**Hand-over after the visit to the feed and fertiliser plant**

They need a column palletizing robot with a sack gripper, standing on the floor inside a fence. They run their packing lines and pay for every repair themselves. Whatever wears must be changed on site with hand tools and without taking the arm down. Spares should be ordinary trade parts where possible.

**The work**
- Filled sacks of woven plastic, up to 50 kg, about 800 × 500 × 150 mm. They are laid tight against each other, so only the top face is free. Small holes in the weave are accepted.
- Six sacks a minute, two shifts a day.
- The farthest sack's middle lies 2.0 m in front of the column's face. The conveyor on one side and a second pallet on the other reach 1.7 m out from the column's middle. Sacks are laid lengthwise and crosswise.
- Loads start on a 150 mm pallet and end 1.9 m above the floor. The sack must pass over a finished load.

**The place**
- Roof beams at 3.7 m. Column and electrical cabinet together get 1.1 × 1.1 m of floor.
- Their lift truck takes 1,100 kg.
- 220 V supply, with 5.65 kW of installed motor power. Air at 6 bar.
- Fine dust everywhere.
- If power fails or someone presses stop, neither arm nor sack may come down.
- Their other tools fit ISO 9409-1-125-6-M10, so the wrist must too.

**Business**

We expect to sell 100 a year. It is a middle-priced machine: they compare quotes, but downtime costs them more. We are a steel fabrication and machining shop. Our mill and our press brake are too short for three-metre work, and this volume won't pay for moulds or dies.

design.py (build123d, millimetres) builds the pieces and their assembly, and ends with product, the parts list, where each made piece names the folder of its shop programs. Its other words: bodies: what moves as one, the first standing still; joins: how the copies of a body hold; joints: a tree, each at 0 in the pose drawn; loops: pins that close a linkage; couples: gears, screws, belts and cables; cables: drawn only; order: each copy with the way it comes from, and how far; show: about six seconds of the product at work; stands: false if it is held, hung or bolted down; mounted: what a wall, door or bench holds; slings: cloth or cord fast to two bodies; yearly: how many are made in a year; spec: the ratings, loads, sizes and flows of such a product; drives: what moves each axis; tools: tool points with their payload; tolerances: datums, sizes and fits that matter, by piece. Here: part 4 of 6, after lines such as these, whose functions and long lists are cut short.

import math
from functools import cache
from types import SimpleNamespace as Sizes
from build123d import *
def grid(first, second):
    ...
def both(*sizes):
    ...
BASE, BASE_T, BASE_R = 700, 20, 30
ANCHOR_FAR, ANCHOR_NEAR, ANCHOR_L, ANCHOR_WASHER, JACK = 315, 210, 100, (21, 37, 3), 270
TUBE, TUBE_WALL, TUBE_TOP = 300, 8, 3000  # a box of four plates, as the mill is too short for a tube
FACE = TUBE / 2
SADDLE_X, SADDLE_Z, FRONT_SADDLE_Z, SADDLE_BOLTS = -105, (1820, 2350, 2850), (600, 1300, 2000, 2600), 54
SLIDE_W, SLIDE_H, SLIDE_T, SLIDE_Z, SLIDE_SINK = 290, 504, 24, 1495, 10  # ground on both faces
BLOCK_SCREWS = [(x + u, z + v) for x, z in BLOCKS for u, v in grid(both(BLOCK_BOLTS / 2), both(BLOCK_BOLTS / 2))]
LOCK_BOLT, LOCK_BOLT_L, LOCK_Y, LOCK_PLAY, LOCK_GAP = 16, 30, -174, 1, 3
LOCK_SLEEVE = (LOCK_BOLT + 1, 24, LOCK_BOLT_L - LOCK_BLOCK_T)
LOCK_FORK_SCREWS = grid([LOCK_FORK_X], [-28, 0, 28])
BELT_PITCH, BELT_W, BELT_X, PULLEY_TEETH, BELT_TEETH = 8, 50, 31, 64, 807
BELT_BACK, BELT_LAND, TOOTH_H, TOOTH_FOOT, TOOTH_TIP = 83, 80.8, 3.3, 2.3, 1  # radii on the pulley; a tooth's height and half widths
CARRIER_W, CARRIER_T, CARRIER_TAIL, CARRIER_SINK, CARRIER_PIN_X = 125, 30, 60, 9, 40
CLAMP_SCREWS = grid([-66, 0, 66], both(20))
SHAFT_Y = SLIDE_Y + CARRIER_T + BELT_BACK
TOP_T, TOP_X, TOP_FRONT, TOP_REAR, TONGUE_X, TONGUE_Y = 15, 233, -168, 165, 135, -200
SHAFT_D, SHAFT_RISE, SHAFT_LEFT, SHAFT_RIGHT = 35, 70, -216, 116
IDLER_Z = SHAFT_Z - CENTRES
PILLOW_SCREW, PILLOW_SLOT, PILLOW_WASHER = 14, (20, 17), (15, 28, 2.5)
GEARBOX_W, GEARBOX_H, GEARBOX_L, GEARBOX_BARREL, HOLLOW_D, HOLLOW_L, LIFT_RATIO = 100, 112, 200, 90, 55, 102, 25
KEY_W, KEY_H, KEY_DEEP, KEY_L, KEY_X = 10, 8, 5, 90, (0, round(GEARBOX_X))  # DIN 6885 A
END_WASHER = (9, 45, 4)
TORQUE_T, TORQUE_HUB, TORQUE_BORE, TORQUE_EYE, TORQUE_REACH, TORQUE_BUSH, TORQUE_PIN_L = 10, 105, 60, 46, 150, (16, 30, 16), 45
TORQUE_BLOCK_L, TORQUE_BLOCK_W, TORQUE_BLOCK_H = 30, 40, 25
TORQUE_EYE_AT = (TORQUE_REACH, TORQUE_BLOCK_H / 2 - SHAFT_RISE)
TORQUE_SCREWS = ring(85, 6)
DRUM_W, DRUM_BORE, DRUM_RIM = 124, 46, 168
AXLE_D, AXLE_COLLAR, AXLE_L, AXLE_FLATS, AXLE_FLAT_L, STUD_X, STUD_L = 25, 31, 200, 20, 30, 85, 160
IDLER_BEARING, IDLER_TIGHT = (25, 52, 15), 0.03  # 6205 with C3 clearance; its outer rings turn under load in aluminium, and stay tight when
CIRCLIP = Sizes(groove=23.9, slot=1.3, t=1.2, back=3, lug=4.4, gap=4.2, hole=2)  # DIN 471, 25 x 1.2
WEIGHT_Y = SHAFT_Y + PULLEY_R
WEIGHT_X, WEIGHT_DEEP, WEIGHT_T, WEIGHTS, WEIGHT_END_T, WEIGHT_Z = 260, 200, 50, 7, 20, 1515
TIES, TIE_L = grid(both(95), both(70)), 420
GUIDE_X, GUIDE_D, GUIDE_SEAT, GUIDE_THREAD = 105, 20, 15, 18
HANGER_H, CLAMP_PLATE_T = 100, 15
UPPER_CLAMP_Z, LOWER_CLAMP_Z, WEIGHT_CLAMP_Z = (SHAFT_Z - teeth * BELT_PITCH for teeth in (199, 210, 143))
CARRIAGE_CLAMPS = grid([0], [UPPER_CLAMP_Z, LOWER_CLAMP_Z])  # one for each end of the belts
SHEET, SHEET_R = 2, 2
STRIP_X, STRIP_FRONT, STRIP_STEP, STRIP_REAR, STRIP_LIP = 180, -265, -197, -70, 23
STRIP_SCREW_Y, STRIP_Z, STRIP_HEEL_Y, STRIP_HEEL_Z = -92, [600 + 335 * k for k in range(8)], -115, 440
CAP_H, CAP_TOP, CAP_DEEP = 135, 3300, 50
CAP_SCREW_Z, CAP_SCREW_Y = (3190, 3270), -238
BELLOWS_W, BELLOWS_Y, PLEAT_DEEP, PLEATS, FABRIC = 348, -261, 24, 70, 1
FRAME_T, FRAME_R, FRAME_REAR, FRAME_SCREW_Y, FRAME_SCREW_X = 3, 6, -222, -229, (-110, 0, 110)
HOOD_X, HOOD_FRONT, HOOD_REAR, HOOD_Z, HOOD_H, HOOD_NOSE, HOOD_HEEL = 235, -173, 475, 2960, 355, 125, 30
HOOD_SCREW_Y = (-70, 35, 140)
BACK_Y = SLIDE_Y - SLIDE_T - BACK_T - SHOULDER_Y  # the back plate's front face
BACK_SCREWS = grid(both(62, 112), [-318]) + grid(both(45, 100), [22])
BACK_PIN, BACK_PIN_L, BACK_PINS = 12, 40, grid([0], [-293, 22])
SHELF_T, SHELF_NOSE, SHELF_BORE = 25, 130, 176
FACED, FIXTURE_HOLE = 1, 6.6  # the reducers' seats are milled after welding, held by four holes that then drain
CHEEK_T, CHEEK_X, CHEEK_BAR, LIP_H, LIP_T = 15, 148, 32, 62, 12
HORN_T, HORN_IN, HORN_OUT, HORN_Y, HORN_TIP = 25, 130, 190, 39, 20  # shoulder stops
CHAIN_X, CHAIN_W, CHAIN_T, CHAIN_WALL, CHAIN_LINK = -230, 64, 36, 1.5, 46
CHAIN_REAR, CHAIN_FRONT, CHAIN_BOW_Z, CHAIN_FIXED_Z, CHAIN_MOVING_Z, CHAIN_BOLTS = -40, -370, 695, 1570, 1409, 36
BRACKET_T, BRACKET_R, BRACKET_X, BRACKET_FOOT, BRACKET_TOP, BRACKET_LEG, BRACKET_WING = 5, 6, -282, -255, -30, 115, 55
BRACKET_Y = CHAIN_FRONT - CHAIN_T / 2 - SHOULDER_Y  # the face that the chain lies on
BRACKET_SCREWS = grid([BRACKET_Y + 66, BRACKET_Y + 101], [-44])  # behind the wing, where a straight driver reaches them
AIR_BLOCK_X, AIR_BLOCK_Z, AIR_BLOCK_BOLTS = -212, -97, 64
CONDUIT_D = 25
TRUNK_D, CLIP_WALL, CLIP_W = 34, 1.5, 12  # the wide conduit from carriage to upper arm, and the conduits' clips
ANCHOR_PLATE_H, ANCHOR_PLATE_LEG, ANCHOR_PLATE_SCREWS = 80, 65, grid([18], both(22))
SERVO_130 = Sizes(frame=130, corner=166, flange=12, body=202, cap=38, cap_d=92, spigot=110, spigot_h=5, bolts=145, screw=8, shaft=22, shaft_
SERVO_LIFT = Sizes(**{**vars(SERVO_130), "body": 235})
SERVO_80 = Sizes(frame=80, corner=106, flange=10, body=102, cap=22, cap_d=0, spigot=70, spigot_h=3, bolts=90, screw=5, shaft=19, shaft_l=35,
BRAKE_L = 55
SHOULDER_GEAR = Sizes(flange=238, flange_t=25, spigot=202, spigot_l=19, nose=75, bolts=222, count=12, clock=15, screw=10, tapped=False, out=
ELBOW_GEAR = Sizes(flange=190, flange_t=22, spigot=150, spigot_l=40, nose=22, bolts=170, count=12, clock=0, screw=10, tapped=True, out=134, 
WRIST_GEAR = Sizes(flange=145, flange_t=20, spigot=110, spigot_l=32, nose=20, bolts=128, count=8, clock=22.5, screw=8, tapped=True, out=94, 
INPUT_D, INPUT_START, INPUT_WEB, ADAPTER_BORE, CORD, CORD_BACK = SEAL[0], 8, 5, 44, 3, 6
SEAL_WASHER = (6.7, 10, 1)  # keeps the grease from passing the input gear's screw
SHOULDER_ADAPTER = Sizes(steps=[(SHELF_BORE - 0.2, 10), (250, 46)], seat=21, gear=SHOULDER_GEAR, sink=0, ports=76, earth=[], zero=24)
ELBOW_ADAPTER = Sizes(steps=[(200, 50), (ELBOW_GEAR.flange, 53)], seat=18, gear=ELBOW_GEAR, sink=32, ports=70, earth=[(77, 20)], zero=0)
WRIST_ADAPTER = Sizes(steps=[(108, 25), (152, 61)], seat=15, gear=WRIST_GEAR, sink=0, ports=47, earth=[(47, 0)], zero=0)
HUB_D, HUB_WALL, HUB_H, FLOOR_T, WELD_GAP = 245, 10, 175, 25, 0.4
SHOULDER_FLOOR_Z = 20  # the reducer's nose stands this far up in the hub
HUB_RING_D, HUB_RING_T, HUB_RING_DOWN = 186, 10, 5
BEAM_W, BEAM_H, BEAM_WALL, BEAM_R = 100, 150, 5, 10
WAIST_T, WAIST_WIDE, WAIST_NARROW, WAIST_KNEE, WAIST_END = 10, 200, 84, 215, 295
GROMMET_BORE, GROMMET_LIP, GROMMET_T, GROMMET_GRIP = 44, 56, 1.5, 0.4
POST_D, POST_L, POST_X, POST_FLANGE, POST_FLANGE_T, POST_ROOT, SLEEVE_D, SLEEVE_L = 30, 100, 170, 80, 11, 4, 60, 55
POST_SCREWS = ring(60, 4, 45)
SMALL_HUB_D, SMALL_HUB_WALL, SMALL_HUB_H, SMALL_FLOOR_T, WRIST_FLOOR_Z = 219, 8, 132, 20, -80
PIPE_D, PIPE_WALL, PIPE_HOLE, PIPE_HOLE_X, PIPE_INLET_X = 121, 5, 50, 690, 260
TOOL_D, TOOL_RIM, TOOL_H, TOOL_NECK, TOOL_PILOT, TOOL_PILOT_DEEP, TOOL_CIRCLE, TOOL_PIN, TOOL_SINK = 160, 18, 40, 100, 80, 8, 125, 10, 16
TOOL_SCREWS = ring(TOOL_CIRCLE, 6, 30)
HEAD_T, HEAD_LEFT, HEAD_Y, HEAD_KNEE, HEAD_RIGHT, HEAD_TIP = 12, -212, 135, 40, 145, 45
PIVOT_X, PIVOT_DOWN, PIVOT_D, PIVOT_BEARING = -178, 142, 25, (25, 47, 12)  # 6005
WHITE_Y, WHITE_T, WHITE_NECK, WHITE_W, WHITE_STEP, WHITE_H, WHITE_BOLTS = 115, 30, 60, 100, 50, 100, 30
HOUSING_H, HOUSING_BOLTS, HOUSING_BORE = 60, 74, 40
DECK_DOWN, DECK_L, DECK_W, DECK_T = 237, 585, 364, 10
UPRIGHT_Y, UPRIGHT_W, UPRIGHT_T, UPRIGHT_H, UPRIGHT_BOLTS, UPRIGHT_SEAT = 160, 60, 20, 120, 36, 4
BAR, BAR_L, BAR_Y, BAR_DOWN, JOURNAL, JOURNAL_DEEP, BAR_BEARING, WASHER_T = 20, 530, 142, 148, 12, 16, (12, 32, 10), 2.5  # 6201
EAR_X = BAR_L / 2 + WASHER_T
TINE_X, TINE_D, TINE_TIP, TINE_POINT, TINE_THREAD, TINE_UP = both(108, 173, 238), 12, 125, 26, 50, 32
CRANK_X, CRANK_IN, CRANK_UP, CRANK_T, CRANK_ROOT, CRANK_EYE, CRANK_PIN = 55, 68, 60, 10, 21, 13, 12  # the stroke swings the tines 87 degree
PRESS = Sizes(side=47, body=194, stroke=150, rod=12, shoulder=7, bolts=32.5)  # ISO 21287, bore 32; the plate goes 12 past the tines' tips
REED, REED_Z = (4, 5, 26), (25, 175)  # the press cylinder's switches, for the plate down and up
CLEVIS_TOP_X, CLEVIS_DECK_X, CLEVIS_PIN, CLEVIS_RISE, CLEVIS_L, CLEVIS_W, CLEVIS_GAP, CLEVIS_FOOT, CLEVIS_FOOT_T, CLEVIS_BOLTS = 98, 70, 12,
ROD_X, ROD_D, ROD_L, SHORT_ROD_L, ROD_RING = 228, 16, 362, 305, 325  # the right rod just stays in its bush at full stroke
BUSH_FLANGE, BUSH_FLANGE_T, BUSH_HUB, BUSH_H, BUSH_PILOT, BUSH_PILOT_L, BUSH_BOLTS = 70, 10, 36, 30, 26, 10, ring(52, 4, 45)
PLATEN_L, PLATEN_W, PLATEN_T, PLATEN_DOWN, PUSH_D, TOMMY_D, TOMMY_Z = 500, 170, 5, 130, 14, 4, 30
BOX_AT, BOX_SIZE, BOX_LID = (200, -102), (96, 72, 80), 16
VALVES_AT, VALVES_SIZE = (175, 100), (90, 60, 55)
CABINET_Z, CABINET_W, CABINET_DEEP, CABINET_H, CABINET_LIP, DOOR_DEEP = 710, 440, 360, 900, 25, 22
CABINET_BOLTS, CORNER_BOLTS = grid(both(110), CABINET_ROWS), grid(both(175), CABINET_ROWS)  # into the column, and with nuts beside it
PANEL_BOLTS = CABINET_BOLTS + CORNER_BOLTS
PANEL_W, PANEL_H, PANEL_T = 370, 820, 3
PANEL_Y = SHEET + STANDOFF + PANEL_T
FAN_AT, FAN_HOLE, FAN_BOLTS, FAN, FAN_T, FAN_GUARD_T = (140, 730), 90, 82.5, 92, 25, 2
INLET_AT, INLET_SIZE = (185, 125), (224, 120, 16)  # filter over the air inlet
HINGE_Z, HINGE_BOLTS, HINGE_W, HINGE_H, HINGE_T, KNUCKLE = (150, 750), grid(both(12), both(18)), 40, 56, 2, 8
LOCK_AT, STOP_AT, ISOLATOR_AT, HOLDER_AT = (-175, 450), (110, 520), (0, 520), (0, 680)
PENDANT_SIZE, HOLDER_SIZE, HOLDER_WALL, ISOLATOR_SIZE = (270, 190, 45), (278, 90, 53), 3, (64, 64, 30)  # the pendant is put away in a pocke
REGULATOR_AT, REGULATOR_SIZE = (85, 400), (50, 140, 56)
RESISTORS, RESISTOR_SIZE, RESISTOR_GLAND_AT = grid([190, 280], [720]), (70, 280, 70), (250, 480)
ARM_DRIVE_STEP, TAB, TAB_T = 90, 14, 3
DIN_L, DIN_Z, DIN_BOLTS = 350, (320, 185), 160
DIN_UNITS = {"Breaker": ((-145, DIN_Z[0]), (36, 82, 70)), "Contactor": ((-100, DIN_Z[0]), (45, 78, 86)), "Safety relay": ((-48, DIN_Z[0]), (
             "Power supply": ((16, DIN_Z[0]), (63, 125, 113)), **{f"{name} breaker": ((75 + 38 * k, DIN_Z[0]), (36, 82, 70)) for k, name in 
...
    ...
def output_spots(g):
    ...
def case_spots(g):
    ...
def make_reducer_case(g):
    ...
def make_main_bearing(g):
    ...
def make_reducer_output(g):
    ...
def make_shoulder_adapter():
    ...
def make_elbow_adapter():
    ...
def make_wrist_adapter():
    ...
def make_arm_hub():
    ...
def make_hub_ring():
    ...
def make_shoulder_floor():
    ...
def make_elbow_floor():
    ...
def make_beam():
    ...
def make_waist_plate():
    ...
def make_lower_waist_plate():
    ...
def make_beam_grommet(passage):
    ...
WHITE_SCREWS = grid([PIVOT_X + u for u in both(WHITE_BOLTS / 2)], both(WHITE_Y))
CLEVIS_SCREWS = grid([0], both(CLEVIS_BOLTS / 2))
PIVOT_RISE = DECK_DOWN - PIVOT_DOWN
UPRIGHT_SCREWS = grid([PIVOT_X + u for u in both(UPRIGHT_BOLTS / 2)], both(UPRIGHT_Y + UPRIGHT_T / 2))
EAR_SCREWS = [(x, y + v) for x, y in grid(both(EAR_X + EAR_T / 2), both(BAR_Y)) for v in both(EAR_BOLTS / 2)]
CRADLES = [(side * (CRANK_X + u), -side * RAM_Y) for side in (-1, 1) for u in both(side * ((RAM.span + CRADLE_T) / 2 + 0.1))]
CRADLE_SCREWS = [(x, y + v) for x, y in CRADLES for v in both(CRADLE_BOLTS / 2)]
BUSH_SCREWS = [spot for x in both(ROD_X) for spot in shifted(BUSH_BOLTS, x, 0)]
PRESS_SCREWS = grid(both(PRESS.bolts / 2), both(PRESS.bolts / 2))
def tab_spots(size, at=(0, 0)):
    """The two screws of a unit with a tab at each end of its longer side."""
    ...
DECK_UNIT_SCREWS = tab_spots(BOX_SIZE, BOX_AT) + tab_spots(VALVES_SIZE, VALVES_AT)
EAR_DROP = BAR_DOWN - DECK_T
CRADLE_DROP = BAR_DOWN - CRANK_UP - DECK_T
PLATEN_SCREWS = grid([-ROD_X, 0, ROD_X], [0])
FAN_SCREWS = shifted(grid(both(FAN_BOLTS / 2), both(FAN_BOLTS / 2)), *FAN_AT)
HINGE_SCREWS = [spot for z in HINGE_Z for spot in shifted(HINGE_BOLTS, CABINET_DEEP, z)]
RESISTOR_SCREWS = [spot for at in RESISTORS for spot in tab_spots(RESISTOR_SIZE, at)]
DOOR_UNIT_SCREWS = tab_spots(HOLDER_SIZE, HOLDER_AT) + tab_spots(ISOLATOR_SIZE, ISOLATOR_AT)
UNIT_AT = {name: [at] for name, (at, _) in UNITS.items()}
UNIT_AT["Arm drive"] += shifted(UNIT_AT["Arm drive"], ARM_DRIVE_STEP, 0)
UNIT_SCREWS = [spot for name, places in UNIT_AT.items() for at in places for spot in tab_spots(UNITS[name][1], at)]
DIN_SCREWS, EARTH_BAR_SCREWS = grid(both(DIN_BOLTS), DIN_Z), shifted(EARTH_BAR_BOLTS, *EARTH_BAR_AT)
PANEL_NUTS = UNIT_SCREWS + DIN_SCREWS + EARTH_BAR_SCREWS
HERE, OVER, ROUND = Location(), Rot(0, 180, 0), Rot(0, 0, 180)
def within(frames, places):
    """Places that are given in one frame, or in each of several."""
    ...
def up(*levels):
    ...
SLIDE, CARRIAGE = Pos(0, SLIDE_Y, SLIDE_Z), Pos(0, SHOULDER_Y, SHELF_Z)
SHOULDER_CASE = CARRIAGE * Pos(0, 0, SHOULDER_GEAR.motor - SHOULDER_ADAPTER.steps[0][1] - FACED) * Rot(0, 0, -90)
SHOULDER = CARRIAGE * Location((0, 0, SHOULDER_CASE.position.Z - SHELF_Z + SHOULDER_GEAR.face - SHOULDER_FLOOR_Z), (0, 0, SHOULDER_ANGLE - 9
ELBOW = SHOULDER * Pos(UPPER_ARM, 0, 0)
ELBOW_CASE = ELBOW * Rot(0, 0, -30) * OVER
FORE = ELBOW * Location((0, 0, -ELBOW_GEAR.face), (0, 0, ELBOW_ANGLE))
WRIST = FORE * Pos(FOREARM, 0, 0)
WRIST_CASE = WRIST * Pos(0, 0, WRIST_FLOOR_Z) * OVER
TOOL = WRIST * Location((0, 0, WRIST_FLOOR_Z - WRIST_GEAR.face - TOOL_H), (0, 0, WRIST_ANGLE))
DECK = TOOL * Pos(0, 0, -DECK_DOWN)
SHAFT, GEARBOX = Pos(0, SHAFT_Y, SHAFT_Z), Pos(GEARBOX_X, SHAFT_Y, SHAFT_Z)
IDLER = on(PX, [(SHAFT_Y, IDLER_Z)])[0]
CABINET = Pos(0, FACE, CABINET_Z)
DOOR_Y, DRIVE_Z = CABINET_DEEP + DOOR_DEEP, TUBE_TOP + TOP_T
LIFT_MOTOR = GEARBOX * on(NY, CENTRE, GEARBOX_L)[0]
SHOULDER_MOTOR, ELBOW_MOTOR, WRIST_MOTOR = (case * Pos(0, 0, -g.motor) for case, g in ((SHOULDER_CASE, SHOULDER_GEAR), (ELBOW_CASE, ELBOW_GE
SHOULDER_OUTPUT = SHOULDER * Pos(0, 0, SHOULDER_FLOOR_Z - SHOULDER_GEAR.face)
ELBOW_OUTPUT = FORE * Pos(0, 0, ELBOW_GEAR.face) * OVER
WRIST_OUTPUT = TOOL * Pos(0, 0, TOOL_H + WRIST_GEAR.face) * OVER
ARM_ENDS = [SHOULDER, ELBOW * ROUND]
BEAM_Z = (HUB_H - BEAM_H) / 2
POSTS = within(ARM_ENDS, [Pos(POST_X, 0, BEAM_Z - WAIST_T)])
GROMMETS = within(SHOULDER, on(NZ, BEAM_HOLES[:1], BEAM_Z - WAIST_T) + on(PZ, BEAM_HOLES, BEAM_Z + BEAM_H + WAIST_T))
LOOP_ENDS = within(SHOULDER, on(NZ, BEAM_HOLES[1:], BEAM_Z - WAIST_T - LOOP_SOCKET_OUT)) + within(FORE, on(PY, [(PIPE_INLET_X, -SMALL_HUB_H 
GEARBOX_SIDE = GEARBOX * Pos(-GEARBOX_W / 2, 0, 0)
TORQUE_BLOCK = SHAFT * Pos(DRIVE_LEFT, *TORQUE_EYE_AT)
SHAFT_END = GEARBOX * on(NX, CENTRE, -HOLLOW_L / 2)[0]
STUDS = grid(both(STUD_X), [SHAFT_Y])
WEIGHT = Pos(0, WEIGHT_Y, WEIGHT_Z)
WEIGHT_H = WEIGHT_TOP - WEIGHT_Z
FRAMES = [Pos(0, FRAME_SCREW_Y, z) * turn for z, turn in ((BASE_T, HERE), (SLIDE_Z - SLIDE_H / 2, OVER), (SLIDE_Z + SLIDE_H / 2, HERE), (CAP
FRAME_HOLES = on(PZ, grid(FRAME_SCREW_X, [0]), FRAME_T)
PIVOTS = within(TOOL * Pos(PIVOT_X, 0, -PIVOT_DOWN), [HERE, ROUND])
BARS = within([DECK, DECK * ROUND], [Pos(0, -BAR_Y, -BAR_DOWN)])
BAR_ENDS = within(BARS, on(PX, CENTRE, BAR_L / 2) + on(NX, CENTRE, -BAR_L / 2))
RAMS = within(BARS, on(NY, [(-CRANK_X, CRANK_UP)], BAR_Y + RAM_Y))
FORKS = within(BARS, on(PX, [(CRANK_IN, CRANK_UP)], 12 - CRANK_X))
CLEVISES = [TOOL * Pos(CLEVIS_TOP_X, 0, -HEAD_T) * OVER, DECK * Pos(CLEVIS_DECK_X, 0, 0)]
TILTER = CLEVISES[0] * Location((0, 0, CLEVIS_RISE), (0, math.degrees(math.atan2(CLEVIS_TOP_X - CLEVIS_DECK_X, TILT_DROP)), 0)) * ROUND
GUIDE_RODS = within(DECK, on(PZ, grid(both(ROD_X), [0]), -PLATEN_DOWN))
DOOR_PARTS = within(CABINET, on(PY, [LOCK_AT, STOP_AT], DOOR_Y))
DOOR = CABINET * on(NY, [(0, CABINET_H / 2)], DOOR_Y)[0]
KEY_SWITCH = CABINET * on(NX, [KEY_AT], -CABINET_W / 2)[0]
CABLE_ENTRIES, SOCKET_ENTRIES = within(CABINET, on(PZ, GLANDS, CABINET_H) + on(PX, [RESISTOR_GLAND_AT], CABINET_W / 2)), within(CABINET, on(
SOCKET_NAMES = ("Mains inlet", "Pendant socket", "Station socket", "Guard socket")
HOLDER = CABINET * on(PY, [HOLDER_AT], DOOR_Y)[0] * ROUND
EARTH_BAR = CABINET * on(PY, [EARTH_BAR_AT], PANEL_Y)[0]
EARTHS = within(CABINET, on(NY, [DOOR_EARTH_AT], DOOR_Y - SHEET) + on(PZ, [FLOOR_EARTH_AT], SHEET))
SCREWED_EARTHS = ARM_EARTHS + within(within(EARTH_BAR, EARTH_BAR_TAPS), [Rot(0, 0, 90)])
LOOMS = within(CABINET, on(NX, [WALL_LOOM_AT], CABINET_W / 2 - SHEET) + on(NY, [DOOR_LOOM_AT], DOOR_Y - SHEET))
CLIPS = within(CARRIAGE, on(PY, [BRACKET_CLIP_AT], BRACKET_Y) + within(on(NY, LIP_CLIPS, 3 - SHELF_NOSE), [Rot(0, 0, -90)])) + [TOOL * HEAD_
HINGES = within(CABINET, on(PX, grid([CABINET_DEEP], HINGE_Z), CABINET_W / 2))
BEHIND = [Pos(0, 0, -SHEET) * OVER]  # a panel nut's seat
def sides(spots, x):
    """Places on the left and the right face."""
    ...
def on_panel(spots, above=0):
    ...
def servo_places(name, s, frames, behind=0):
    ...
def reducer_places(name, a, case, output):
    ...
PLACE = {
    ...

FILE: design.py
    "Shaft key": within(SHAFT, on(PZ, grid(KEY_X, [0]), SHAFT_D / 2 - KEY_DEEP)),
    "Drive pulley": within([SHAFT, SHAFT * ROUND], [Pos(BELT_X, 0, 0)]),
    "Lift belt": within(SHAFT, [Pos(x, 0, 0) for x in both(-BELT_X)]),
    "Gearbox case": [GEARBOX],
    "Gearbox output": [GEARBOX],
    "Gearbox input": [LIFT_MOTOR],
    "Shaft end washer": [SHAFT_END],
    "Shaft end screw, thread lock": within(SHAFT_END, up(END_WASHER[2])),
    "Torque arm": [GEARBOX_SIDE],
    "Torque arm screw, thread lock": within(GEARBOX_SIDE, on(NX, TORQUE_SCREWS, -TORQUE_T)),
    "Torque bush": within(GEARBOX_SIDE, on(NX, [TORQUE_EYE_AT], -TORQUE_T / 2)),
    "Torque block": [TORQUE_BLOCK],
    "Torque pin": within(TORQUE_BLOCK, on(NX, CENTRE, TORQUE_BLOCK_L - 2)),
    **servo_places("Lift", SERVO_LIFT, [LIFT_MOTOR], BRAKE_L),
    "Lift brake": within(LIFT_MOTOR, up(-SERVO_LIFT.body)),
    "Idler drum": [IDLER],
    "Idler axle": [IDLER],
    "Idler inner ring": within([IDLER, IDLER * OVER], up(AXLE_SHOULDER)),
    "Idler outer ring": within([IDLER, IDLER * OVER], up(AXLE_SHOULDER)),

    "Idler circlip": within([IDLER, IDLER * OVER], up(DRUM_W / 2 + (CIRCLIP.slot - CIRCLIP.t) / 2)),
    "Tension stud": on(PZ, STUDS, STUD_L),
    "Stud lock nut": on(PZ, STUDS, BASE_T),
    "Tension nut": on(PZ, STUDS, IDLER_Z + AXLE_FLATS / 2) + on(NZ, STUDS, IDLER_Z - AXLE_FLATS / 2),
    # Counterweight
    "Weight": within(WEIGHT, up(*[WEIGHT_END_T + WEIGHT_T * k for k in range(WEIGHTS)])),
    "Weight end plate": within(WEIGHT, up(0, WEIGHT_H - WEIGHT_END_T)),
    **{name: on(PY, [(0, WEIGHT_CLAMP_Z)], SHAFT_Y + BELT_BACK) for name in ("Weight hanger", "Clamp plate")},
    "Weight bush": within(WEIGHT, on(NZ, grid(both(GUIDE_X), [0])) + on(PZ, grid(both(GUIDE_X), [0]), WEIGHT_H)),
    "Tie rod": within(WEIGHT, on(PZ, TIES, (WEIGHT_H + TIE_L) / 2)),
    "Tie nut": within(WEIGHT, on(NZ, TIES) + on(PZ, TIES, WEIGHT_H)),
    "Weight guide": on(PZ, grid(both(GUIDE_X), [WEIGHT_Y]), BASE_T - GUIDE_THREAD),
    "Belt clamp": on(NY, CARRIAGE_CLAMPS, SHAFT_Y - BELT_BACK),
    "Weight clamp screw": on(PY, shifted(CLAMP_SCREWS, 0, WEIGHT_CLAMP_Z), SHAFT_Y + BELT_BACK + CLAMP_PLATE_T),
    # Covers
    "Lower left strip": [HERE],
    "Lower right strip": [HERE],
    "Upper left strip": [HERE],
    "Upper right strip": [HERE],
    "Strip screw": sides(grid([STRIP_SCREW_Y], STRIP_Z), FACE + SHEET),
    "Top cap": [Location(Plane((0, STRIP_FRONT - SHEET, CAP_TOP - CAP_H / 2), x_dir=NX, z_dir=PY))],
    "Top cap nut": within(sides(grid([CAP_SCREW_Y], CAP_SCREW_Z), STRIP_X), BEHIND),
    "Top cap screw": sides(grid([CAP_SCREW_Y], CAP_SCREW_Z), STRIP_X + SHEET),
    "Bellows frame": FRAMES,
    "Base frame screw": within(FRAMES[0], FRAME_HOLES),
    "Slide frame screw, thread lock": within(FRAMES[1:3], FRAME_HOLES),
    "Cap frame screw": on(PZ, grid(FRAME_SCREW_X, [FRAME_SCREW_Y]), CAP_TOP),
    "Cap frame nut": within(FRAMES[3], FRAME_HOLES),
    "Lower bellows": [Pos(0, BELLOWS_Y, LOWER_BELLOWS[0])],
    "Upper bellows": [Pos(0, BELLOWS_Y, UPPER_BELLOWS[0])],
    "Hood side": [Pos(-HOOD_X, 0, HOOD_Z), Pos(HOOD_X - SHEET, 0, HOOD_Z)],
    "Hood roof": up(HOOD_Z),
    "Hood screw": sides(grid(HOOD_SCREW_Y, [TUBE_TOP + TOP_T / 2]), HOOD_X),
    # Carriage
    "Slide plate": [SLIDE],
    "Rail block screw": within(SLIDE, on(NY, BLOCK_SCREWS, SLIDE_SINK - SLIDE_T)),
    "Belt carrier": [SLIDE],
    "Belt clamp screw": within(SLIDE, on(NY, BELT_CLAMP_SCREWS, CARRIER_SINK)),
    "Carrier dowel": within(SLIDE, on(PY, CARRIER_PINS, -SLIDE_T)),
    "Carrier screw": within(SLIDE, on(NY, CARRIER_SCREWS, SLIDE_SINK - SLIDE_T)),
    "Lock fork": [SLIDE],
    "Lock fork screw": within(SLIDE, on(NY, LOCK_FORK_SCREWS, SLIDE_SINK - SLIDE_T)),
    "Carriage back": within(CARRIAGE, [Pos(0, BACK_Y, 0)]),
    "Carriage screw": within(CARRIAGE, on(NY, BACK_SCREWS, BACK_Y + 11)),
    "Carriage dowel": within(CARRIAGE, on(NY, BACK_PINS, BACK_Y + BACK_PIN_L)),
    "Shelf": [CARRIAGE],
    "Cheek": within(CARRIAGE, [Pos(x, 0, 0) for x in both(CHEEK_X - CHEEK_T / 2)]),
    "Shelf lip": within(CARRIAGE, [Pos(0, 3 - SHELF_NOSE, -SHELF_T)]),
    "Shoulder horn": within(CARRIAGE, [Pos(0, 0, HORN_T) * OVER, HERE]),
    "Chain bracket": [CARRIAGE],
    "Chain bracket screw, thread lock": within(CARRIAGE, on(NX, BRACKET_SCREWS, -CHEEK_X - BRACKET_T)),
    "Chain anchor": up(CHAIN_FIXED_Z),
    "Chain anchor screw": on(NX, shifted(ANCHOR_PLATE_SCREWS, 0, CHAIN_FIXED_Z), -FACE - BRACKET_T),
    "Drag chain": [Pos(CHAIN_X, CHAIN_REAR - CHAIN_R, CHAIN_BOW_Z)],
    "Fixed link screw": on(NY, shifted(ANCHOR_CHAIN_SCREWS, 0, CHAIN_FIXED_Z), CHAIN_SEAT_Y - CHAIN_WALL),
    "Moving link screw, thread lock": within(CARRIAGE, on(PY, BRACKET_CHAIN_SCREWS, BRACKET_Y + CHAIN_WALL)),
    "Air manifold": within(CARRIAGE, on(NY, [(AIR_BLOCK_X, AIR_BLOCK_Z)], BRACKET_Y - BRACKET_T)),
    "Air manifold screw": within(CARRIAGE, on(NY, AIR_BLOCK_SCREWS, BRACKET_Y - BRACKET_T - 16)),
    "Trunk clip": CLIPS[:-1],
    "Conduit clip": CLIPS[-1:],
    "Conduit clip screw, thread lock": within(CLIPS, up(2 * CLIP_WALL)),
    # Joints
    **servo_places("Arm", SERVO_130, [SHOULDER_MOTOR, ELBOW_MOTOR]),
    **servo_places("Wrist", SERVO_80, [WRIST_MOTOR]),
    **reducer_places("Shoulder", SHOULDER_ADAPTER, SHOULDER_CASE, SHOULDER_OUTPUT),
    **reducer_places("Elbow", ELBOW_ADAPTER, ELBOW_CASE, ELBOW_OUTPUT),
    **reducer_places("Wrist", WRIST_ADAPTER, WRIST_CASE, WRIST_OUTPUT),
    "Shoulder case screw": within(SHOULDER_CASE, on(PZ, case_spots(SHOULDER_GEAR), SHOULDER_GEAR.flange_t)),
    "Shoulder output screw": within(SHOULDER, on(PZ, output_spots(SHOULDER_GEAR), SHOULDER_FLOOR_Z + FLOOR_T - FACED)),
    "Elbow case screw": within(ELBOW_MOTOR, on(NZ, case_spots(ELBOW_GEAR), ELBOW_ADAPTER.sink)),
    "Elbow output screw": within(FORE, on(NZ, output_spots(ELBOW_GEAR), FACED - SMALL_FLOOR_T)),
    "Wrist case screw": within(WRIST_MOTOR, on(NZ, case_spots(WRIST_GEAR), WRIST_ADAPTER.steps[0][1])),
    "Wrist output screw": within(TOOL, on(NZ, output_spots(WRIST_GEAR), TOOL_SINK)),
    # Arms
    "Arm hub": ARM_ENDS,
    "Hub ring": within(SHOULDER, up(HUB_H - HUB_RING_DOWN - HUB_RING_T)),
    "Shoulder floor": within(SHOULDER, up(SHOULDER_FLOOR_Z)),
    "Elbow floor": [ELBOW],
    "Upper arm beam": within(SHOULDER, up(HUB_H / 2)),
    "Lower waist plate": within(ARM_ENDS, up(BEAM_Z - WAIST_T)),
    "Waist plate": within(ARM_ENDS, up(BEAM_Z + BEAM_H)),
    "Trunk fitting": GROMMETS[:1],
    "Beam grommet": GROMMETS[1:],
    "Loop socket": LOOP_ENDS,
    "Loop gland": LOOP_ENDS,
    "Stop post": POSTS,
    "Stop post screw, thread lock": within(POSTS, on(NZ, POST_SCREWS, -POST_FLANGE_T)),
    "Stop sleeve": within(POSTS, up(-POST_L)),
    "Forearm hub": within([FORE, WRIST * ROUND], up(-SMALL_HUB_H)),
    "Forearm floor": [FORE * OVER],
    "Wrist floor": within(WRIST, up(WRIST_FLOOR_Z)),
    "Forearm tube": within(FORE, up(-SMALL_HUB_H / 2)),
    "Forearm grommet": within(FORE, on(NY, [(PIPE_HOLE_X, -SMALL_HUB_H / 2)])),
    "Cable tie": within(FORE, [Pos(PIPE_HOLE_X, -GROMMET_T / 2, -SMALL_HUB_H / 2)]),
    "Tool flange": [TOOL],
    # Gripper
    "Gripper plate": [TOOL],
    "Pilot ring": within(TOOL, up(-HEAD_T)),
    "Gripper dowel": within(TOOL, [Pos(TOOL_CIRCLE / 2, 0, -HEAD_T)]),
    "Gripper bolt": within(TOOL, on(NZ, TOOL_SCREWS, -HEAD_T)),
    "Hanger block": within(PIVOTS, [Pos(0, WHITE_Y, PIVOT_DOWN - HEAD_T)]),
    "Hanger block screw": within(TOOL, on(PZ, WHITE_SCREWS)),
    "Bearing block": within(PIVOTS, [Pos(0, WHITE_Y, 0)]),
    "Bearing block screw": within(PIVOTS, on(NZ, grid(both(HOUSING_BOLTS / 2), [WHITE_Y]), 8 - HOUSING_H / 2)),
    "Pivot inner ring": within(PIVOTS, on(PY, CENTRE, WHITE_Y + WHITE_T / 2 - PIVOT_BEARING[2])),
    "Pivot outer ring": within(PIVOTS, on(PY, CENTRE, WHITE_Y + WHITE_T / 2 - PIVOT_BEARING[2])),
    "Cross shaft": within(PIVOTS[0], on(PY, CENTRE)),
    "Shaft spacer": within(PIVOTS, on(PY, CENTRE, WHITE_Y + WHITE_T / 2)),
    "Cross shaft screw": within(PIVOTS, on(PY, CENTRE, UPRIGHT_Y + UPRIGHT_T - 8)),
    "Upright": within(PIVOTS, [Pos(0, UPRIGHT_Y, -PIVOT_RISE)]),
    "Upright screw, thread lock": within(DECK, on(NZ, UPRIGHT_SCREWS, -DECK_T)),
    "Deck": [DECK],
    "Corner hanger": within(BARS, [Pos(EAR_X, 0, EAR_DROP), Pos(-EAR_X, 0, EAR_DROP) * ROUND]),
    "Corner hanger screw, thread lock": within(DECK, on(PZ, EAR_SCREWS)),
    "Tine bar": BARS,
    "Bar journal": within(BAR_ENDS, up(-JOURNAL_DEEP)),
    "Bar spacer": BAR_ENDS,
    "Bar inner ring": within(BAR_ENDS, up(WASHER_T)),
    "Bar outer ring": within(BAR_ENDS, up(WASHER_T)),
    "Crank": within(BARS, [Pos(-CRANK_X, 0, 0)]),
    "Tine": within(BARS, on(PZ, grid(TINE_X, [0]))),
    "Tine nut": within(BARS, on(NZ, grid(TINE_X, [0]), -BAR / 2) + on(PZ, grid(TINE_X, [0]), BAR / 2)),
    "Cradle": within(DECK, on(PZ, CRADLES, -DECK_T)),
    "Cradle bush": within(DECK, [Location((x, y, -DECK_T - CRADLE_DROP), (0, 90, 0)) for x, y in CRADLES]),
    "Cradle screw": within(DECK, on(PZ, CRADLE_SCREWS)),
    "Tine cylinder": RAMS,
    "Tine cylinder rod": RAMS,
    "Fork pin": FORKS,
    "Fork clip": within(FORKS, up(-25.28)),
    "Clevis": CLEVISES,
    "Head clevis screw": within(CLEVISES[0], on(NZ, CLEVIS_SCREWS, -HEAD_T)),
    "Deck clevis screw": within(CLEVISES[1], on(NZ, CLEVIS_SCREWS, -DECK_T)),
    "Clevis pin": within(CLEVISES, on(NY, [(0, CLEVIS_RISE)], -CLEVIS_W / 2)),
    "Tilt cylinder": [TILTER],
    "Tilt cylinder rod": [TILTER],
    "Press cylinder": [DECK],
    "Press cylinder rod": [DECK],
    "Press switch": within(DECK, [Pos(PRESS.side / 5, PRESS.side / 2 - 2, z) for z in REED_Z]),
    "Press cylinder screw": within(DECK, on(NZ, PRESS_SCREWS, -DECK_T)),
    "Push rod": within(DECK, up(-PLATEN_DOWN)),
    "Press plate": within(DECK, up(-PLATEN_DOWN)),
    "Press plate screw, thread lock": within(DECK, on(NZ, PLATEN_SCREWS, -PLATEN_DOWN - PLATEN_T)),
    "Guide rod": GUIDE_RODS[:1],
    "Short guide rod": GUIDE_RODS[1:],
    "Guide rod ring": within(GUIDE_RODS[0], up(ROD_RING)),
    "Guide bush": within(GUIDE_RODS, up(PLATEN_DOWN)),
    "Guide bush screw, thread lock": within(DECK, on(PZ, BUSH_SCREWS, BUSH_FLANGE_T)),
    "Junction box": within(DECK, on(PZ, [BOX_AT])),
    "Valve island": within(DECK, on(PZ, [VALVES_AT])),
    "Deck unit screw, thread lock": within(DECK, on(PZ, DECK_UNIT_SCREWS, TAB_T)),
    # Cabinet
    "Cabinet shell": [CABINET],
    "Cabinet roof": within(CABINET, on(NZ, [(0, CABINET_DEEP / 2)], CABINET_H)),
    "Cabinet floor": within(CABINET, on(PZ, [(0, CABINET_DEEP / 2)])),
    "Cabinet standoff": within(CABINET, on(PY, PANEL_BOLTS, SHEET)),
    "Cabinet nut": within(CABINET, on(NY, CORNER_BOLTS)),
    "Mounting plate": within(CABINET, [Pos(0, PANEL_Y, 0)]),
    "Mounting plate screw": on_panel(PANEL_BOLTS),
    **{name: on_panel(spots) for name, spots in UNIT_AT.items()},
    "Unit nut": within(CABINET, on(NY, PANEL_NUTS, PANEL_Y - PANEL_T)),
    "Unit screw": on_panel(UNIT_SCREWS, TAB_T),
    "DIN rail": on_panel(grid([0], DIN_Z)),
    "DIN rail screw": on_panel(DIN_SCREWS, 1),
    **{name: on_panel([at]) for name, (at, _) in DIN_UNITS.items()},
    "Earth bar": [EARTH_BAR],
    "Earth bar screw": on_panel(EARTH_BAR_SCREWS, EARTH_BAR_SIZE[2]),
    "Earth stud": within(EARTHS, up(-SHEET)),
    "Earth lock washer": EARTHS + SCREWED_EARTHS,
    "Earth lug": within(EARTHS + SCREWED_EARTHS, up(1)),
    "Earth screw": within(SCREWED_EARTHS, up(2)),
    "Earth nut": within(EARTHS, up(2)),
    "Board post": on_panel(shifted(BOARD_BOLTS, *BOARD_AT)),
    "Output board": on_panel([BOARD_AT], BOARD_POST),
    "Board screw": on_panel(shifted(BOARD_BOLTS, *BOARD_AT), BOARD_POST + BOARD_T),
    "Fan guard": within(CABINET, on(NX, [FAN_AT], -FAN_GUARD_T - CABINET_W / 2)),
    "Fan": within(CABINET, on(NX, [FAN_AT], SHEET - CABINET_W / 2)),
    "Fan screw": within(CABINET, on(NX, FAN_SCREWS, -FAN_GUARD_T - CABINET_W / 2)),
    "Cable gland": CABLE_ENTRIES,
    **{name: [place] for name, place in zip(SOCKET_NAMES, SOCKET_ENTRIES)},
    "Gland nut": within(CABLE_ENTRIES + SOCKET_ENTRIES, BEHIND),
    "Braking resistor": within(CABINET, on(PX, RESISTORS, CABINET_W / 2)),
    "Resistor nut": within(CABINET, on(NX, RESISTOR_SCREWS, CABINET_W / 2 - SHEET)),
    "Resistor screw": within(CABINET, on(PX, RESISTOR_SCREWS, CABINET_W / 2 + TAB_T)),
    "Key switch": [KEY_SWITCH],
    "Air regulator": within(CABINET, on(PX, [REGULATOR_AT], CABINET_W / 2)),
    "Regulator nut": within(CABINET, on(NX, tab_spots(REGULATOR_SIZE, REGULATOR_AT), CABINET_W / 2 - SHEET)),
    "Air regulator screw": within(CABINET, on(PX, tab_spots(REGULATOR_SIZE, REGULATOR_AT), CABINET_W / 2 + TAB_T)),
    "Inlet filter": within(CABINET, on(PX, [INLET_AT], CABINET_W / 2)),
    "Inlet filter nut": within(CABINET, on(NX, tab_spots(INLET_SIZE, INLET_AT), CABINET_W / 2 - SHEET)),
    "Inlet filter screw": within(CABINET, on(PX, tab_spots(INLET_SIZE, INLET_AT), CABINET_W / 2 + TAB_T)),
    "Door": [DOOR],
    "Door gasket": within(DOOR, up(SHEET)),
    "Door hinge": HINGES,
    "Door hinge leaf": HINGES,
    "Hinge nut": within(CABINET, on(NX, HINGE_SCREWS, CABINET_W / 2 - SHEET)),
    "Door hinge screw": within(CABINET, on(PX, HINGE_SCREWS, CABINET_W / 2 + HINGE_T)),
    "Loom saddle": LOOMS,
    "Loom saddle screw": within(LOOMS, on(NZ, grid(both(SADDLE_BOLTS / 2), [0]), -SHEET)),
    "Loom saddle nut": within(LOOMS, on(PZ, grid(both(SADDLE_BOLTS / 2), [0]), 3)),
    "Door lock": DOOR_PARTS[:1],
    "Door lock spindle": DOOR_PARTS[:1],
    "Door lock tongue": within(DOOR_PARTS[0], up(-DOOR_DEEP - SHEET)),
    "Emergency stop": DOOR_PARTS[1:],
    "Panel nut": within(DOOR_PARTS + [KEY_SWITCH], BEHIND),
    "Pendant holder": [HOLDER],
    "Teach pendant": within(HOLDER, [Pos(0, HOLDER_WALL - HOLDER_SIZE[1] / 2, HOLDER_WALL)]),
    "Isolator": within(CABINET, on(PY, [ISOLATOR_AT], DOOR_Y)),
    "Door unit nut": within(CABINET, on(NY, DOOR_UNIT_SCREWS, DOOR_Y - SHEET)),
    "Door unit screw": within(CABINET, on(PY, DOOR_UNIT_SCREWS, DOOR_Y + TAB_T)),
}


# ======== Screws, nuts and pins: thread or diameter, and length ========
CAP_SCREWS = {
    "Rail screw": (8, 30), "Rail block screw": (8, 25), "Limit switch screw": (4, 20), "Drive plate screw": (12, 30), "Pillow block screw": (PILLOW_SCREW, 60),
    "Stop block screw": (8, 30), "Stop post screw, thread lock": (10, 20), "Lift motor screw": (8, 25), "Weight clamp screw": (8, 35), "Carriage screw": (10, 30),
    "Belt clamp screw": (8, 40), "Carrier screw": (8, 35), "Lock fork screw": (8, 30), "Lock bolt": (LOCK_BOLT, LOCK_BOLT_L),
    "Air manifold screw": (4, 20), "Arm motor screw": (8, 25), "Wrist motor screw": (5, 18), "Shoulder case screw": (SHOULDER_GEAR.screw, 80), "Shoulder output screw": (12, 45),
    "Elbow case screw": (10, 60), "Elbow output screw": (12, 40), "Wrist case screw": (8, 70), "Wrist output screw": (8, 40), "Hanger block screw": (8, 30),
    "Bearing block screw": (8, 70), "Cross shaft screw": (10, 25), "Upright screw, thread lock": (8, 25), "Corner hanger screw, thread lock": (8, 25), "Cradle screw": (6, 25),
    "Head clevis screw": (6, 20), "Deck clevis screw": (6, 20), "Press cylinder screw": (6, 25), "Guide bush screw, thread lock": (5, 20), "Deck unit screw, thread lock": (5, 12),
    **{f"{name} gear screw, thread lock": (6, 20) for name in ("Lift", "Arm", "Wrist")}, "Unit screw": (5, 10), "Board screw": (3, 6), "Door unit screw": (5, 10)}
BUTTON_SCREWS = {
    "Cable plate screw": (5, 10), "Cable saddle screw": (5, 10), "Air regulator screw": (5, 10), "Strip screw": (5, 10), "Top cap screw": (4, 6), "Base frame screw": (5, 12), "Slide frame screw, thread lock": (5, 12), "Cap frame screw": (5, 12),
    "Hood screw": (6, 12), "Chain bracket screw, thread lock": (8, 16), "Chain anchor screw": (8, 16), "Fixed link screw": (5, 8), "Moving link screw, thread lock": (5, 8),
    "Press plate screw, thread lock": (8, 16), "Mounting plate screw": (8, 16), "DIN rail screw": (5, 8), "Conduit clip screw, thread lock": (5, 10), "Earth screw": (5, 8), "Loom saddle screw": (5, 12), "Fan screw": (4, 20), "Door hinge screw": (4, 8),
    "Hatch screw": (5, 10), "Inlet filter screw": (5, 10), "Resistor screw": (5, 10), "Earth bar screw": (5, 16), "Torque arm screw, thread lock": (8, 20), "Shaft end screw, thread lock": (8, 20)}

STANDARD = {
    **{name: (cap_screw, "ISO4762 M{}x{}", size) for name, size in CAP_SCREWS.items()},
    **{name: (button_screw, "ISO7380 M{}x{}", size) for name, size in BUTTON_SCREWS.items()},
    **{name: (stud, "ROD M{}x{}", size) for name, size in {"Anchor stud": (20, ANCHOR_L), "Tension stud": (12, STUD_L), "Tie rod": (12, TIE_L)}.items()},
    **{name: (nut, "ISO4032 M{}", (d,)) for name, d in {"Anchor nut": 20, "Tension nut": 12, "Stud lock nut": 12, "Tie nut": 12, "Cabinet nut": 8, "Cap frame nut": 5, "Earth nut": 5, "Loom saddle nut": 5}.items()},
    **{name: (clinch_nut, "CLINCH M{}", (d,)) for name, d in {"Top cap nut": 4, "Hinge nut": 4, "Regulator nut": 5, "Inlet filter nut": 5, "Resistor nut": 5, "Door unit nut": 5, "Unit nut": 5}.items()},
    **{name: (dowel, "ISO2338 {}x{}", size) for name, size in {"Carriage dowel": (BACK_PIN, BACK_PIN_L), "Carrier dowel": (BACK_PIN, BACK_PIN_L), "Torque pin": (TORQUE_BUSH[0], TORQUE_PIN_L), "Gripper dowel": (TOOL_PIN, 24), "Bar journal": (JOURNAL, 30)}.items()},
    **{f"{name} O-ring": (o_ring, "ORING {}x{}", (g.spigot - 5, CORD)) for name, g in (("Shoulder", SHOULDER_GEAR), ("Elbow", ELBOW_GEAR), ("Wrist", WRIST_GEAR))},
    **{f"{name} motor key": (parallel_key, "parallel key DIN 6885 A {} x {} x {}", (MOTOR_KEY, MOTOR_KEY, s.key_l)) for name, s in (("Lift", SERVO_LIFT), ("Arm", SERVO_130), ("Wrist", SERVO_80))},
    "Shaft key": (parallel_key, "parallel key DIN 6885 A {} x {} x {}", (KEY_W, KEY_H, KEY_L)),
    "Shaft end washer": (sleeve, "shaft end washer {} x {} x {}", END_WASHER),
    "Tine nut": (tine_nut, "ISO4035 M{}", (TINE_D,)),
    "Earth stud": (dowel, "STUD M{}x{}", (EARTH_STUD, 12)),
    "Gripper bolt": (hex_bolt, "ISO4017 M{}x{}", (10, 25)),
    "Grub screw": (set_screw, "ISO4026 M{}x{}", (6, 5)),
    **{f"{name} grease plug, thread sealant": (set_screw, "ISO4026 M{}x{}", (6, 6)) for name in ("Shoulder", "Elbow", "Wrist")},
    **{f"{name} gear seal": (sleeve, "steel washer with bonded NBR lip, {} x {} x {}", SEAL_WASHER) for name in ("Lift", "Arm", "Wrist")},
    "Pillow block washer": (sleeve, f"ISO7089 M{PILLOW_SCREW}", PILLOW_WASHER),
    "Anchor washer": (sleeve, "ISO7089 M20", ANCHOR_WASHER),
    "Earth lock washer": (sleeve, "serrated lock washer DIN 6798 A, {} x {} x {}", (5.3, 10, 1)),
    "Lock sleeve": (sleeve, "spacer sleeve {} x {} x {}", LOCK_SLEEVE),
    "Bar spacer": (sleeve, "spacer ring {} x {} x {}", (JOURNAL + 0.1, 18, WASHER_T)),
    "Guide rod ring": (o_ring, "ORING {}x{}", (ROD_D - 1, 4)),
}


def standard(name):
    make, _, size = STANDARD[name]
    return make(*size)


if __name__ == "__main__":
    assembly = Compound(children=[
        *(PLACE["Base plate"] * make_base_plate()),  # Base plate
        *(PLACE["Column front"] * make_column_front()),  # Column front
        *(PLACE["Column back"] * make_column_back()),  # Column back
        *(PLACE["Column left"] * make_column_left()),  # Column left
        *(PLACE["Column right"] * make_column_right()),  # Column right
        *(PLACE["Gusset"] * make_gusset()),  # Gusset
        *(PLACE["Top rib"] * make_top_rib()),  # Top rib
        *(PLACE["Rail pad"] * make_rail_pad()),  # Rail pad
        *(PLACE["Rail bed"] * make_rail_bed()),  # Rail bed
        *(PLACE["Lock block"] * make_lock_block()),  # Lock block
        *(PLACE["Lock sleeve"] * standard("Lock sleeve")),  # Lock sleeve
        *(PLACE["Lock bolt"] * standard("Lock bolt")),  # Lock bolt
        *(PLACE["Stop block"] * make_stop_block()),  # Stop block
        *(PLACE["Stop block screw"] * standard("Stop block screw")),  # Stop block screw
        *(PLACE["Window pane"] * make_window_pane()),  # Window pane
        *(PLACE["Hatch cover"] * make_hatch_cover()),  # Hatch cover
        *(PLACE["Hatch screw"] * standard("Hatch screw")),  # Hatch screw
        *(PLACE["Top plate"] * make_top_plate()),  # Top plate
        *(PLACE["Anchor stud"] * standard("Anchor stud")),  # Anchor stud
        *(PLACE["Anchor washer"] * standard("Anchor washer")),  # Anchor washer
        *(PLACE["Anchor nut"] * standard("Anchor nut")),  # Anchor nut
        *(PLACE["Cable plate"] * make_cable_plate()),  # Cable plate
        *(PLACE["Cable plate screw"] * standard("Cable plate screw")),  # Cable plate screw
        *(PLACE["Profile rail"] * make_rail()),  # Profile rail
        *(PLACE["Rail screw"] * standard("Rail screw")),  # Rail screw
        *(PLACE["Rail block"] * make_rail_block()),  # Rail block
        *(PLACE["Shock absorber, thread lock"] * make_shock_absorber()),  # Shock absorber, thread lock
        *(PLACE["Limit switch"] * make_limit_switch()),  # Limit switch
        *(PLACE["Limit switch screw"] * standard("Limit switch screw")),  # Limit switch screw
        *(PLACE["Cable saddle"] * make_cable_saddle()),  # Cable saddle
        *(PLACE["Cable saddle screw"] * standard("Cable saddle screw")),  # Cable saddle screw
        *(PLACE["Drive plate"] * make_drive_plate()),  # Drive plate
        *(PLACE["Drive plate screw"] * standard("Drive plate screw")),  # Drive plate screw
        *(PLACE["Riser"] * make_riser()),  # Riser
        *(PLACE["Pillow block"] * make_pillow_block()),  # Pillow block
        *(PLACE["Pillow block ring"] * make_pillow_ring()),  # Pillow block ring
        *(PLACE["Pillow block washer"] * standard("Pillow block washer")),  # Pillow block washer
        *(PLACE["Pillow block screw"] * standard("Pillow block screw")),  # Pillow block screw
        *(PLACE["Grub screw"] * standard("Grub screw")),  # Grub screw
        *(PLACE["Drive shaft"] * make_drive_shaft()),  # Drive shaft
        *(PLACE["Shaft key"] * standard("Shaft key")),  # Shaft key
        *(PLACE["Drive pulley"] * make_pulley()),  # Drive pulley
        *(PLACE["Lift belt"] * make_belt()),  # Lift belt
        *(PLACE["Gearbox case"] * make_gearbox()),  # Gearbox case
        *(PLACE["Gearbox output"] * make_gearbox_output()),  # Gearbox output
        *(PLACE["Gearbox input"] * make_input_gear(SERVO_LIFT, GEARBOX_L - 30)),  # Gearbox input
        *(PLACE["Shaft end washer"] * standard("Shaft end washer")),  # Shaft end washer
        *(PLACE["Shaft end screw, thread lock"] * standard("Shaft end screw, thread lock")),  # Shaft end screw, thread lock
        *(PLACE["Torque arm"] * make_torque_arm()),  # Torque arm
        *(PLACE["Torque arm screw, thread lock"] * standard("Torque arm screw, thread lock")),  # Torque arm screw, thread lock
        *(PLACE["Torque bush"] * make_torque_bush()),  # Torque bush
        *(PLACE["Torque block"] * make_torque_block()),  # Torque block
        *(PLACE["Torque pin"] * standard("Torque pin")),  # Torque pin
        *(PLACE["Lift stator"] * make_servo(SERVO_LIFT)),  # Lift stator
        *(PLACE["Lift rotor"] * make_rotor(SERVO_LIFT, BRAKE_L + 10)),  # Lift rotor
        *(PLACE["Lift encoder"] * make_encoder(SERVO_LIFT)),  # Lift encoder
        *(PLACE["Lift gear seal"] * standard("Lift gear seal")),  # Lift gear seal
        *(PLACE["Lift gear screw, thread lock"] * standard("Lift gear screw, thread lock")),  # Lift gear screw, thread lock
        *(PLACE["Lift motor key"] * standard("Lift motor key")),  # Lift motor key
        *(PLACE["Lift motor screw"] * standard("Lift motor screw")),  # Lift motor screw
        *(PLACE["Lift brake"] * make_brake()),  # Lift brake
        *(PLACE["Idler drum"] * make_idler_drum()),  # Idler drum
        *(PLACE["Idler axle"] * make_idler_axle()),  # Idler axle
        *(PLACE["Idler inner ring"] * bearing(IDLER_BEARING, outer=False)),  # Idler inner ring
        *(PLACE["Idler outer ring"] * bearing(IDLER_BEARING, outer=True)),  # Idler outer ring
        *(PLACE["Idler circlip"] * make_circlip()),  # Idler circlip
        *(PLACE["Tension stud"] * standard("Tension stud")),  # Tension stud
        *(PLACE["Stud lock nut"] * standard("Stud lock nut")),  # Stud lock nut
        *(PLACE["Tension nut"] * standard("Tension nut")),  # Tension nut
        *(PLACE["Weight"] * make_weight()),  # Weight
        *(PLACE["Weight end plate"] * make_weight_end()),  # Weight end plate
        *(PLACE["Weight hanger"] * make_weight_hanger()),  # Weight hanger
        *(PLACE["Clamp plate"] * make_clamp_plate()),  # Clamp plate
        *(PLACE["Weight bush"] * make_weight_bush()),  # Weight bush
        *(PLACE["Tie rod"] * standard("Tie rod")),  # Tie rod
        *(PLACE["Tie nut"] * standard("Tie nut")),  # Tie nut
        *(PLACE["Weight guide"] * make_weight_guide()),  # Weight guide
        *(PLACE["Belt clamp"] * make_belt_clamp()),  # Belt clamp
        *(PLACE["Weight clamp screw"] * standard("Weight clamp screw")),  # Weight clamp screw
        *(PLACE["Lower left strip"] * make_lower_left_strip()),  # Lower left strip
        *(PLACE["Lower right strip"] * make_lower_right_strip()),  # Lower right strip
        *(PLACE["Upper left strip"] * make_upper_left_strip()),  # Upper left strip
        *(PLACE["Upper right strip"] * make_upper_right_strip()),  # Upper right strip
        *(PLACE["Strip screw"] * standard("Strip screw")),  # Strip screw
        *(PLACE["Top cap"] * make_top_cap()),  # Top cap
        *(PLACE["Top cap nut"] * standard("Top cap nut")),  # Top cap nut
        *(PLACE["Top cap screw"] * standard("Top cap screw")),  # Top cap screw
        *(PLACE["Bellows frame"] * make_bellows_frame()),  # Bellows frame
        *(PLACE["Base frame screw"] * standard("Base frame screw")),  # Base frame screw
        *(PLACE["Slide frame screw, thread lock"] * standard("Slide frame screw, thread lock")),  # Slide frame screw, thread lock
        *(PLACE["Cap frame screw"] * standard("Cap frame screw")),  # Cap frame screw
        *(PLACE["Cap frame nut"] * standard("Cap frame nut")),  # Cap frame nut
        *(PLACE["Lower bellows"] * make_bellows(LOWER_BELLOWS)),  # Lower bellows
        *(PLACE["Upper bellows"] * make_bellows(UPPER_BELLOWS)),  # Upper bellows
        *(PLACE["Hood side"] * make_hood_side()),  # Hood side
        *(PLACE["Hood roof"] * make_hood_roof()),  # Hood roof
        *(PLACE["Hood screw"] * standard("Hood screw")),  # Hood screw
        *(PLACE["Slide plate"] * make_slide_plate()),  # Slide plate
        *(PLACE["Rail block screw"] * standard("Rail block screw")),  # Rail block screw
        *(PLACE["Belt carrier"] * make_belt_carrier()),  # Belt carrier
        *(PLACE["Belt clamp screw"] * standard("Belt clamp screw")),  # Belt clamp screw
        *(PLACE["Carrier dowel"] * standard("Carrier dowel")),  # Carrier dowel
        *(PLACE["Carrier screw"] * standard("Carrier screw")),  # Carrier screw
        *(PLACE["Lock fork"] * make_lock_fork()),  # Lock fork
        *(PLACE["Lock fork screw"] * standard("Lock fork screw")),  # Lock fork screw
        *(PLACE["Carriage back"] * make_carriage_back()),  # Carriage back
        *(PLACE["Carriage screw"] * standard("Carriage screw")),  # Carriage screw
        *(PLACE["Carriage dowel"] * standard("Carriage dowel")),  # Carriage dowel
        *(PLACE["Shelf"] * make_shelf()),  # Shelf
        *(PLACE["Cheek"] * make_cheek()),  # Cheek
        *(PLACE["Shelf lip"] * make_shelf_lip()),  # Shelf lip
        *(PLACE["Shoulder horn"] * make_shoulder_horn()),  # Shoulder horn
        *(PLACE["Chain bracket"] * make_chain_bracket()),  # Chain bracket
        *(PLACE["Chain bracket screw, thread lock"] * standard("Chain bracket screw, thread lock")),  # Chain bracket screw, thread lock
        *(PLACE["Chain anchor"] * make_chain_anchor()),  # Chain anchor
        *(PLACE["Chain anchor screw"] * standard("Chain anchor screw")),  # Chain anchor screw
        *(PLACE["Drag chain"] * make_drag_chain()),  # Drag chain
        *(PLACE["Fixed link screw"] * standard("Fixed link screw")),  # Fixed link screw
        *(PLACE["Moving link screw, thread lock"] * standard("Moving link screw, thread lock")),  # Moving link screw, thread lock
        *(PLACE["Air manifold"] * make_air_block()),  # Air manifold
        *(PLACE["Air manifold screw"] * standard("Air manifold screw")),  # Air manifold screw
        *(PLACE["Trunk clip"] * make_conduit_clip(TRUNK_D)),  # Trunk clip
        *(PLACE["Conduit clip"] * make_conduit_clip(CONDUIT_D)),  # Conduit clip
        *(PLACE["Conduit clip screw, thread lock"] * standard("Conduit clip screw, thread lock")),  # Conduit clip screw, thread lock
        *(PLACE["Arm stator"] * make_servo(SERVO_130)),  # Arm stator
        *(PLACE["Arm rotor"] * make_rotor(SERVO_130)),  # Arm rotor
        *(PLACE["Arm encoder"] * make_encoder(SERVO_130)),  # Arm encoder
        *(PLACE["Arm gear seal"] * standard("Arm gear seal")),  # Arm gear seal
        *(PLACE["Arm gear screw, thread lock"] * standard("Arm gear screw, thread lock")),  # Arm gear screw, thread lock
        *(PLACE["Arm motor key"] * standard("Arm motor key")),  # Arm motor key
        *(PLACE["Arm motor screw"] * standard("Arm motor screw")),  # Arm motor screw
        *(PLACE["Wrist stator"] * make_servo(SERVO_80)),  # Wrist stator
        *(PLACE["Wrist rotor"] * make_rotor(SERVO_80)),  # Wrist rotor
        *(PLACE["Wrist encoder"] * make_encoder(SERVO_80)),  # Wrist encoder
        *(PLACE["Wrist gear seal"] * standard("Wrist gear seal")),  # Wrist gear seal
        *(PLACE["Wrist gear screw, thread lock"] * standard("Wrist gear screw, thread lock")),  # Wrist gear screw, thread lock
        *(PLACE["Wrist motor key"] * standard("Wrist motor key")),  # Wrist motor key
        *(PLACE["Wrist motor screw"] * standard("Wrist motor screw")),  # Wrist motor screw
        *(PLACE["Shoulder reducer case"] * make_reducer_case(SHOULDER_GEAR)),  # Shoulder reducer case
        *(PLACE["Shoulder reducer output"] * make_reducer_output(SHOULDER_GEAR)),  # Shoulder reducer output
        *(PLACE["Shoulder reducer input"] * make_input_gear(SHOULDER_GEAR.servo, SHOULDER_GEAR.motor + 15)),  # Shoulder reducer input
        *(PLACE["Shoulder adapter"] * make_shoulder_adapter()),  # Shoulder adapter
        *(PLACE["Shoulder main bearing"] * make_main_bearing(SHOULDER_GEAR)),  # Shoulder main bearing
        *(PLACE["Shoulder O-ring"] * standard("Shoulder O-ring")),  # Shoulder O-ring
        *(PLACE["Shoulder lip seal"] * make_lip_seal()),  # Shoulder lip seal
        *(PLACE["Shoulder grease plug, thread sealant"] * standard("Shoulder grease plug, thread sealant")),  # Shoulder grease plug, thread sealant
        *(PLACE["Elbow reducer case"] * make_reducer_case(ELBOW_GEAR)),  # Elbow reducer case
        *(PLACE["Elbow reducer output"] * make_reducer_output(ELBOW_GEAR)),  # Elbow reducer output
        *(PLACE["Elbow reducer input"] * make_input_gear(ELBOW_GEAR.servo, ELBOW_GEAR.motor + 15)),  # Elbow reducer input
        *(PLACE["Elbow adapter"] * make_elbow_adapter()),  # Elbow adapter
        *(PLACE["Elbow main bearing"] * make_main_bearing(ELBOW_GEAR)),  # Elbow main bearing
        *(PLACE["Elbow O-ring"] * standard("Elbow O-ring")),  # Elbow O-ring
        *(PLACE["Elbow lip seal"] * make_lip_seal()),  # Elbow lip seal
        *(PLACE["Elbow grease plug, thread sealant"] * standard("Elbow grease plug, thread sealant")),  # Elbow grease plug, thread sealant
        *(PLACE["Wrist reducer case"] * make_reducer_case(WRIST_GEAR)),  # Wrist reducer case
        *(PLACE["Wrist reducer output"] * make_reducer_output(WRIST_GEAR)),  # Wrist reducer output
        *(PLACE["Wrist reducer input"] * make_input_gear(WRIST_GEAR.servo, WRIST_GEAR.motor + 15)),  # Wrist reducer input
        *(PLACE["Wrist adapter"] * make_wrist_adapter()),  # Wrist adapter
        *(PLACE["Wrist main bearing"] * make_main_bearing(WRIST_GEAR)),  # Wrist main bearing
        *(PLACE["Wrist O-ring"] * standard("Wrist O-ring")),  # Wrist O-ring
        *(PLACE["Wrist lip seal"] * make_lip_seal()),  # Wrist lip seal
        *(PLACE["Wrist grease plug, thread sealant"] * standard("Wrist grease plug, thread sealant")),  # Wrist grease plug, thread sealant
        *(PLACE["Shoulder case screw"] * standard("Shoulder case screw")),  # Shoulder case screw
        *(PLACE["Shoulder output screw"] * standard("Shoulder output screw")),  # Shoulder output screw
        *(PLACE["Elbow case screw"] * standard("Elbow case screw")),  # Elbow case screw
        *(PLACE["Elbow output screw"] * standard("Elbow output screw")),  # Elbow output screw
        *(PLACE["Wrist case screw"] * standard("Wrist case screw")),  # Wrist case screw
        *(PLACE["Wrist output screw"] * standard("Wrist output screw")),  # Wrist output screw
        *(PLACE["Arm hub"] * make_arm_hub()),  # Arm hub
        *(PLACE["Hub ring"] * make_hub_ring()),  # Hub ring
        *(PLACE["Shoulder floor"] * make_shoulder_floor()),  # Shoulder floor
        *(PLACE["Elbow floor"] * make_elbow_floor()),  # Elbow floor
        *(PLACE["Upper arm beam"] * make_beam()),  # Upper arm beam
        *(PLACE["Lower waist plate"] * make_lower_waist_plate()),  # Lower waist plate
        *(PLACE["Waist plate"] * make_waist_plate()),  # Waist plate
        *(PLACE["Trunk fitting"] * make_beam_grommet(TRUNK_D)),  # Trunk fitting
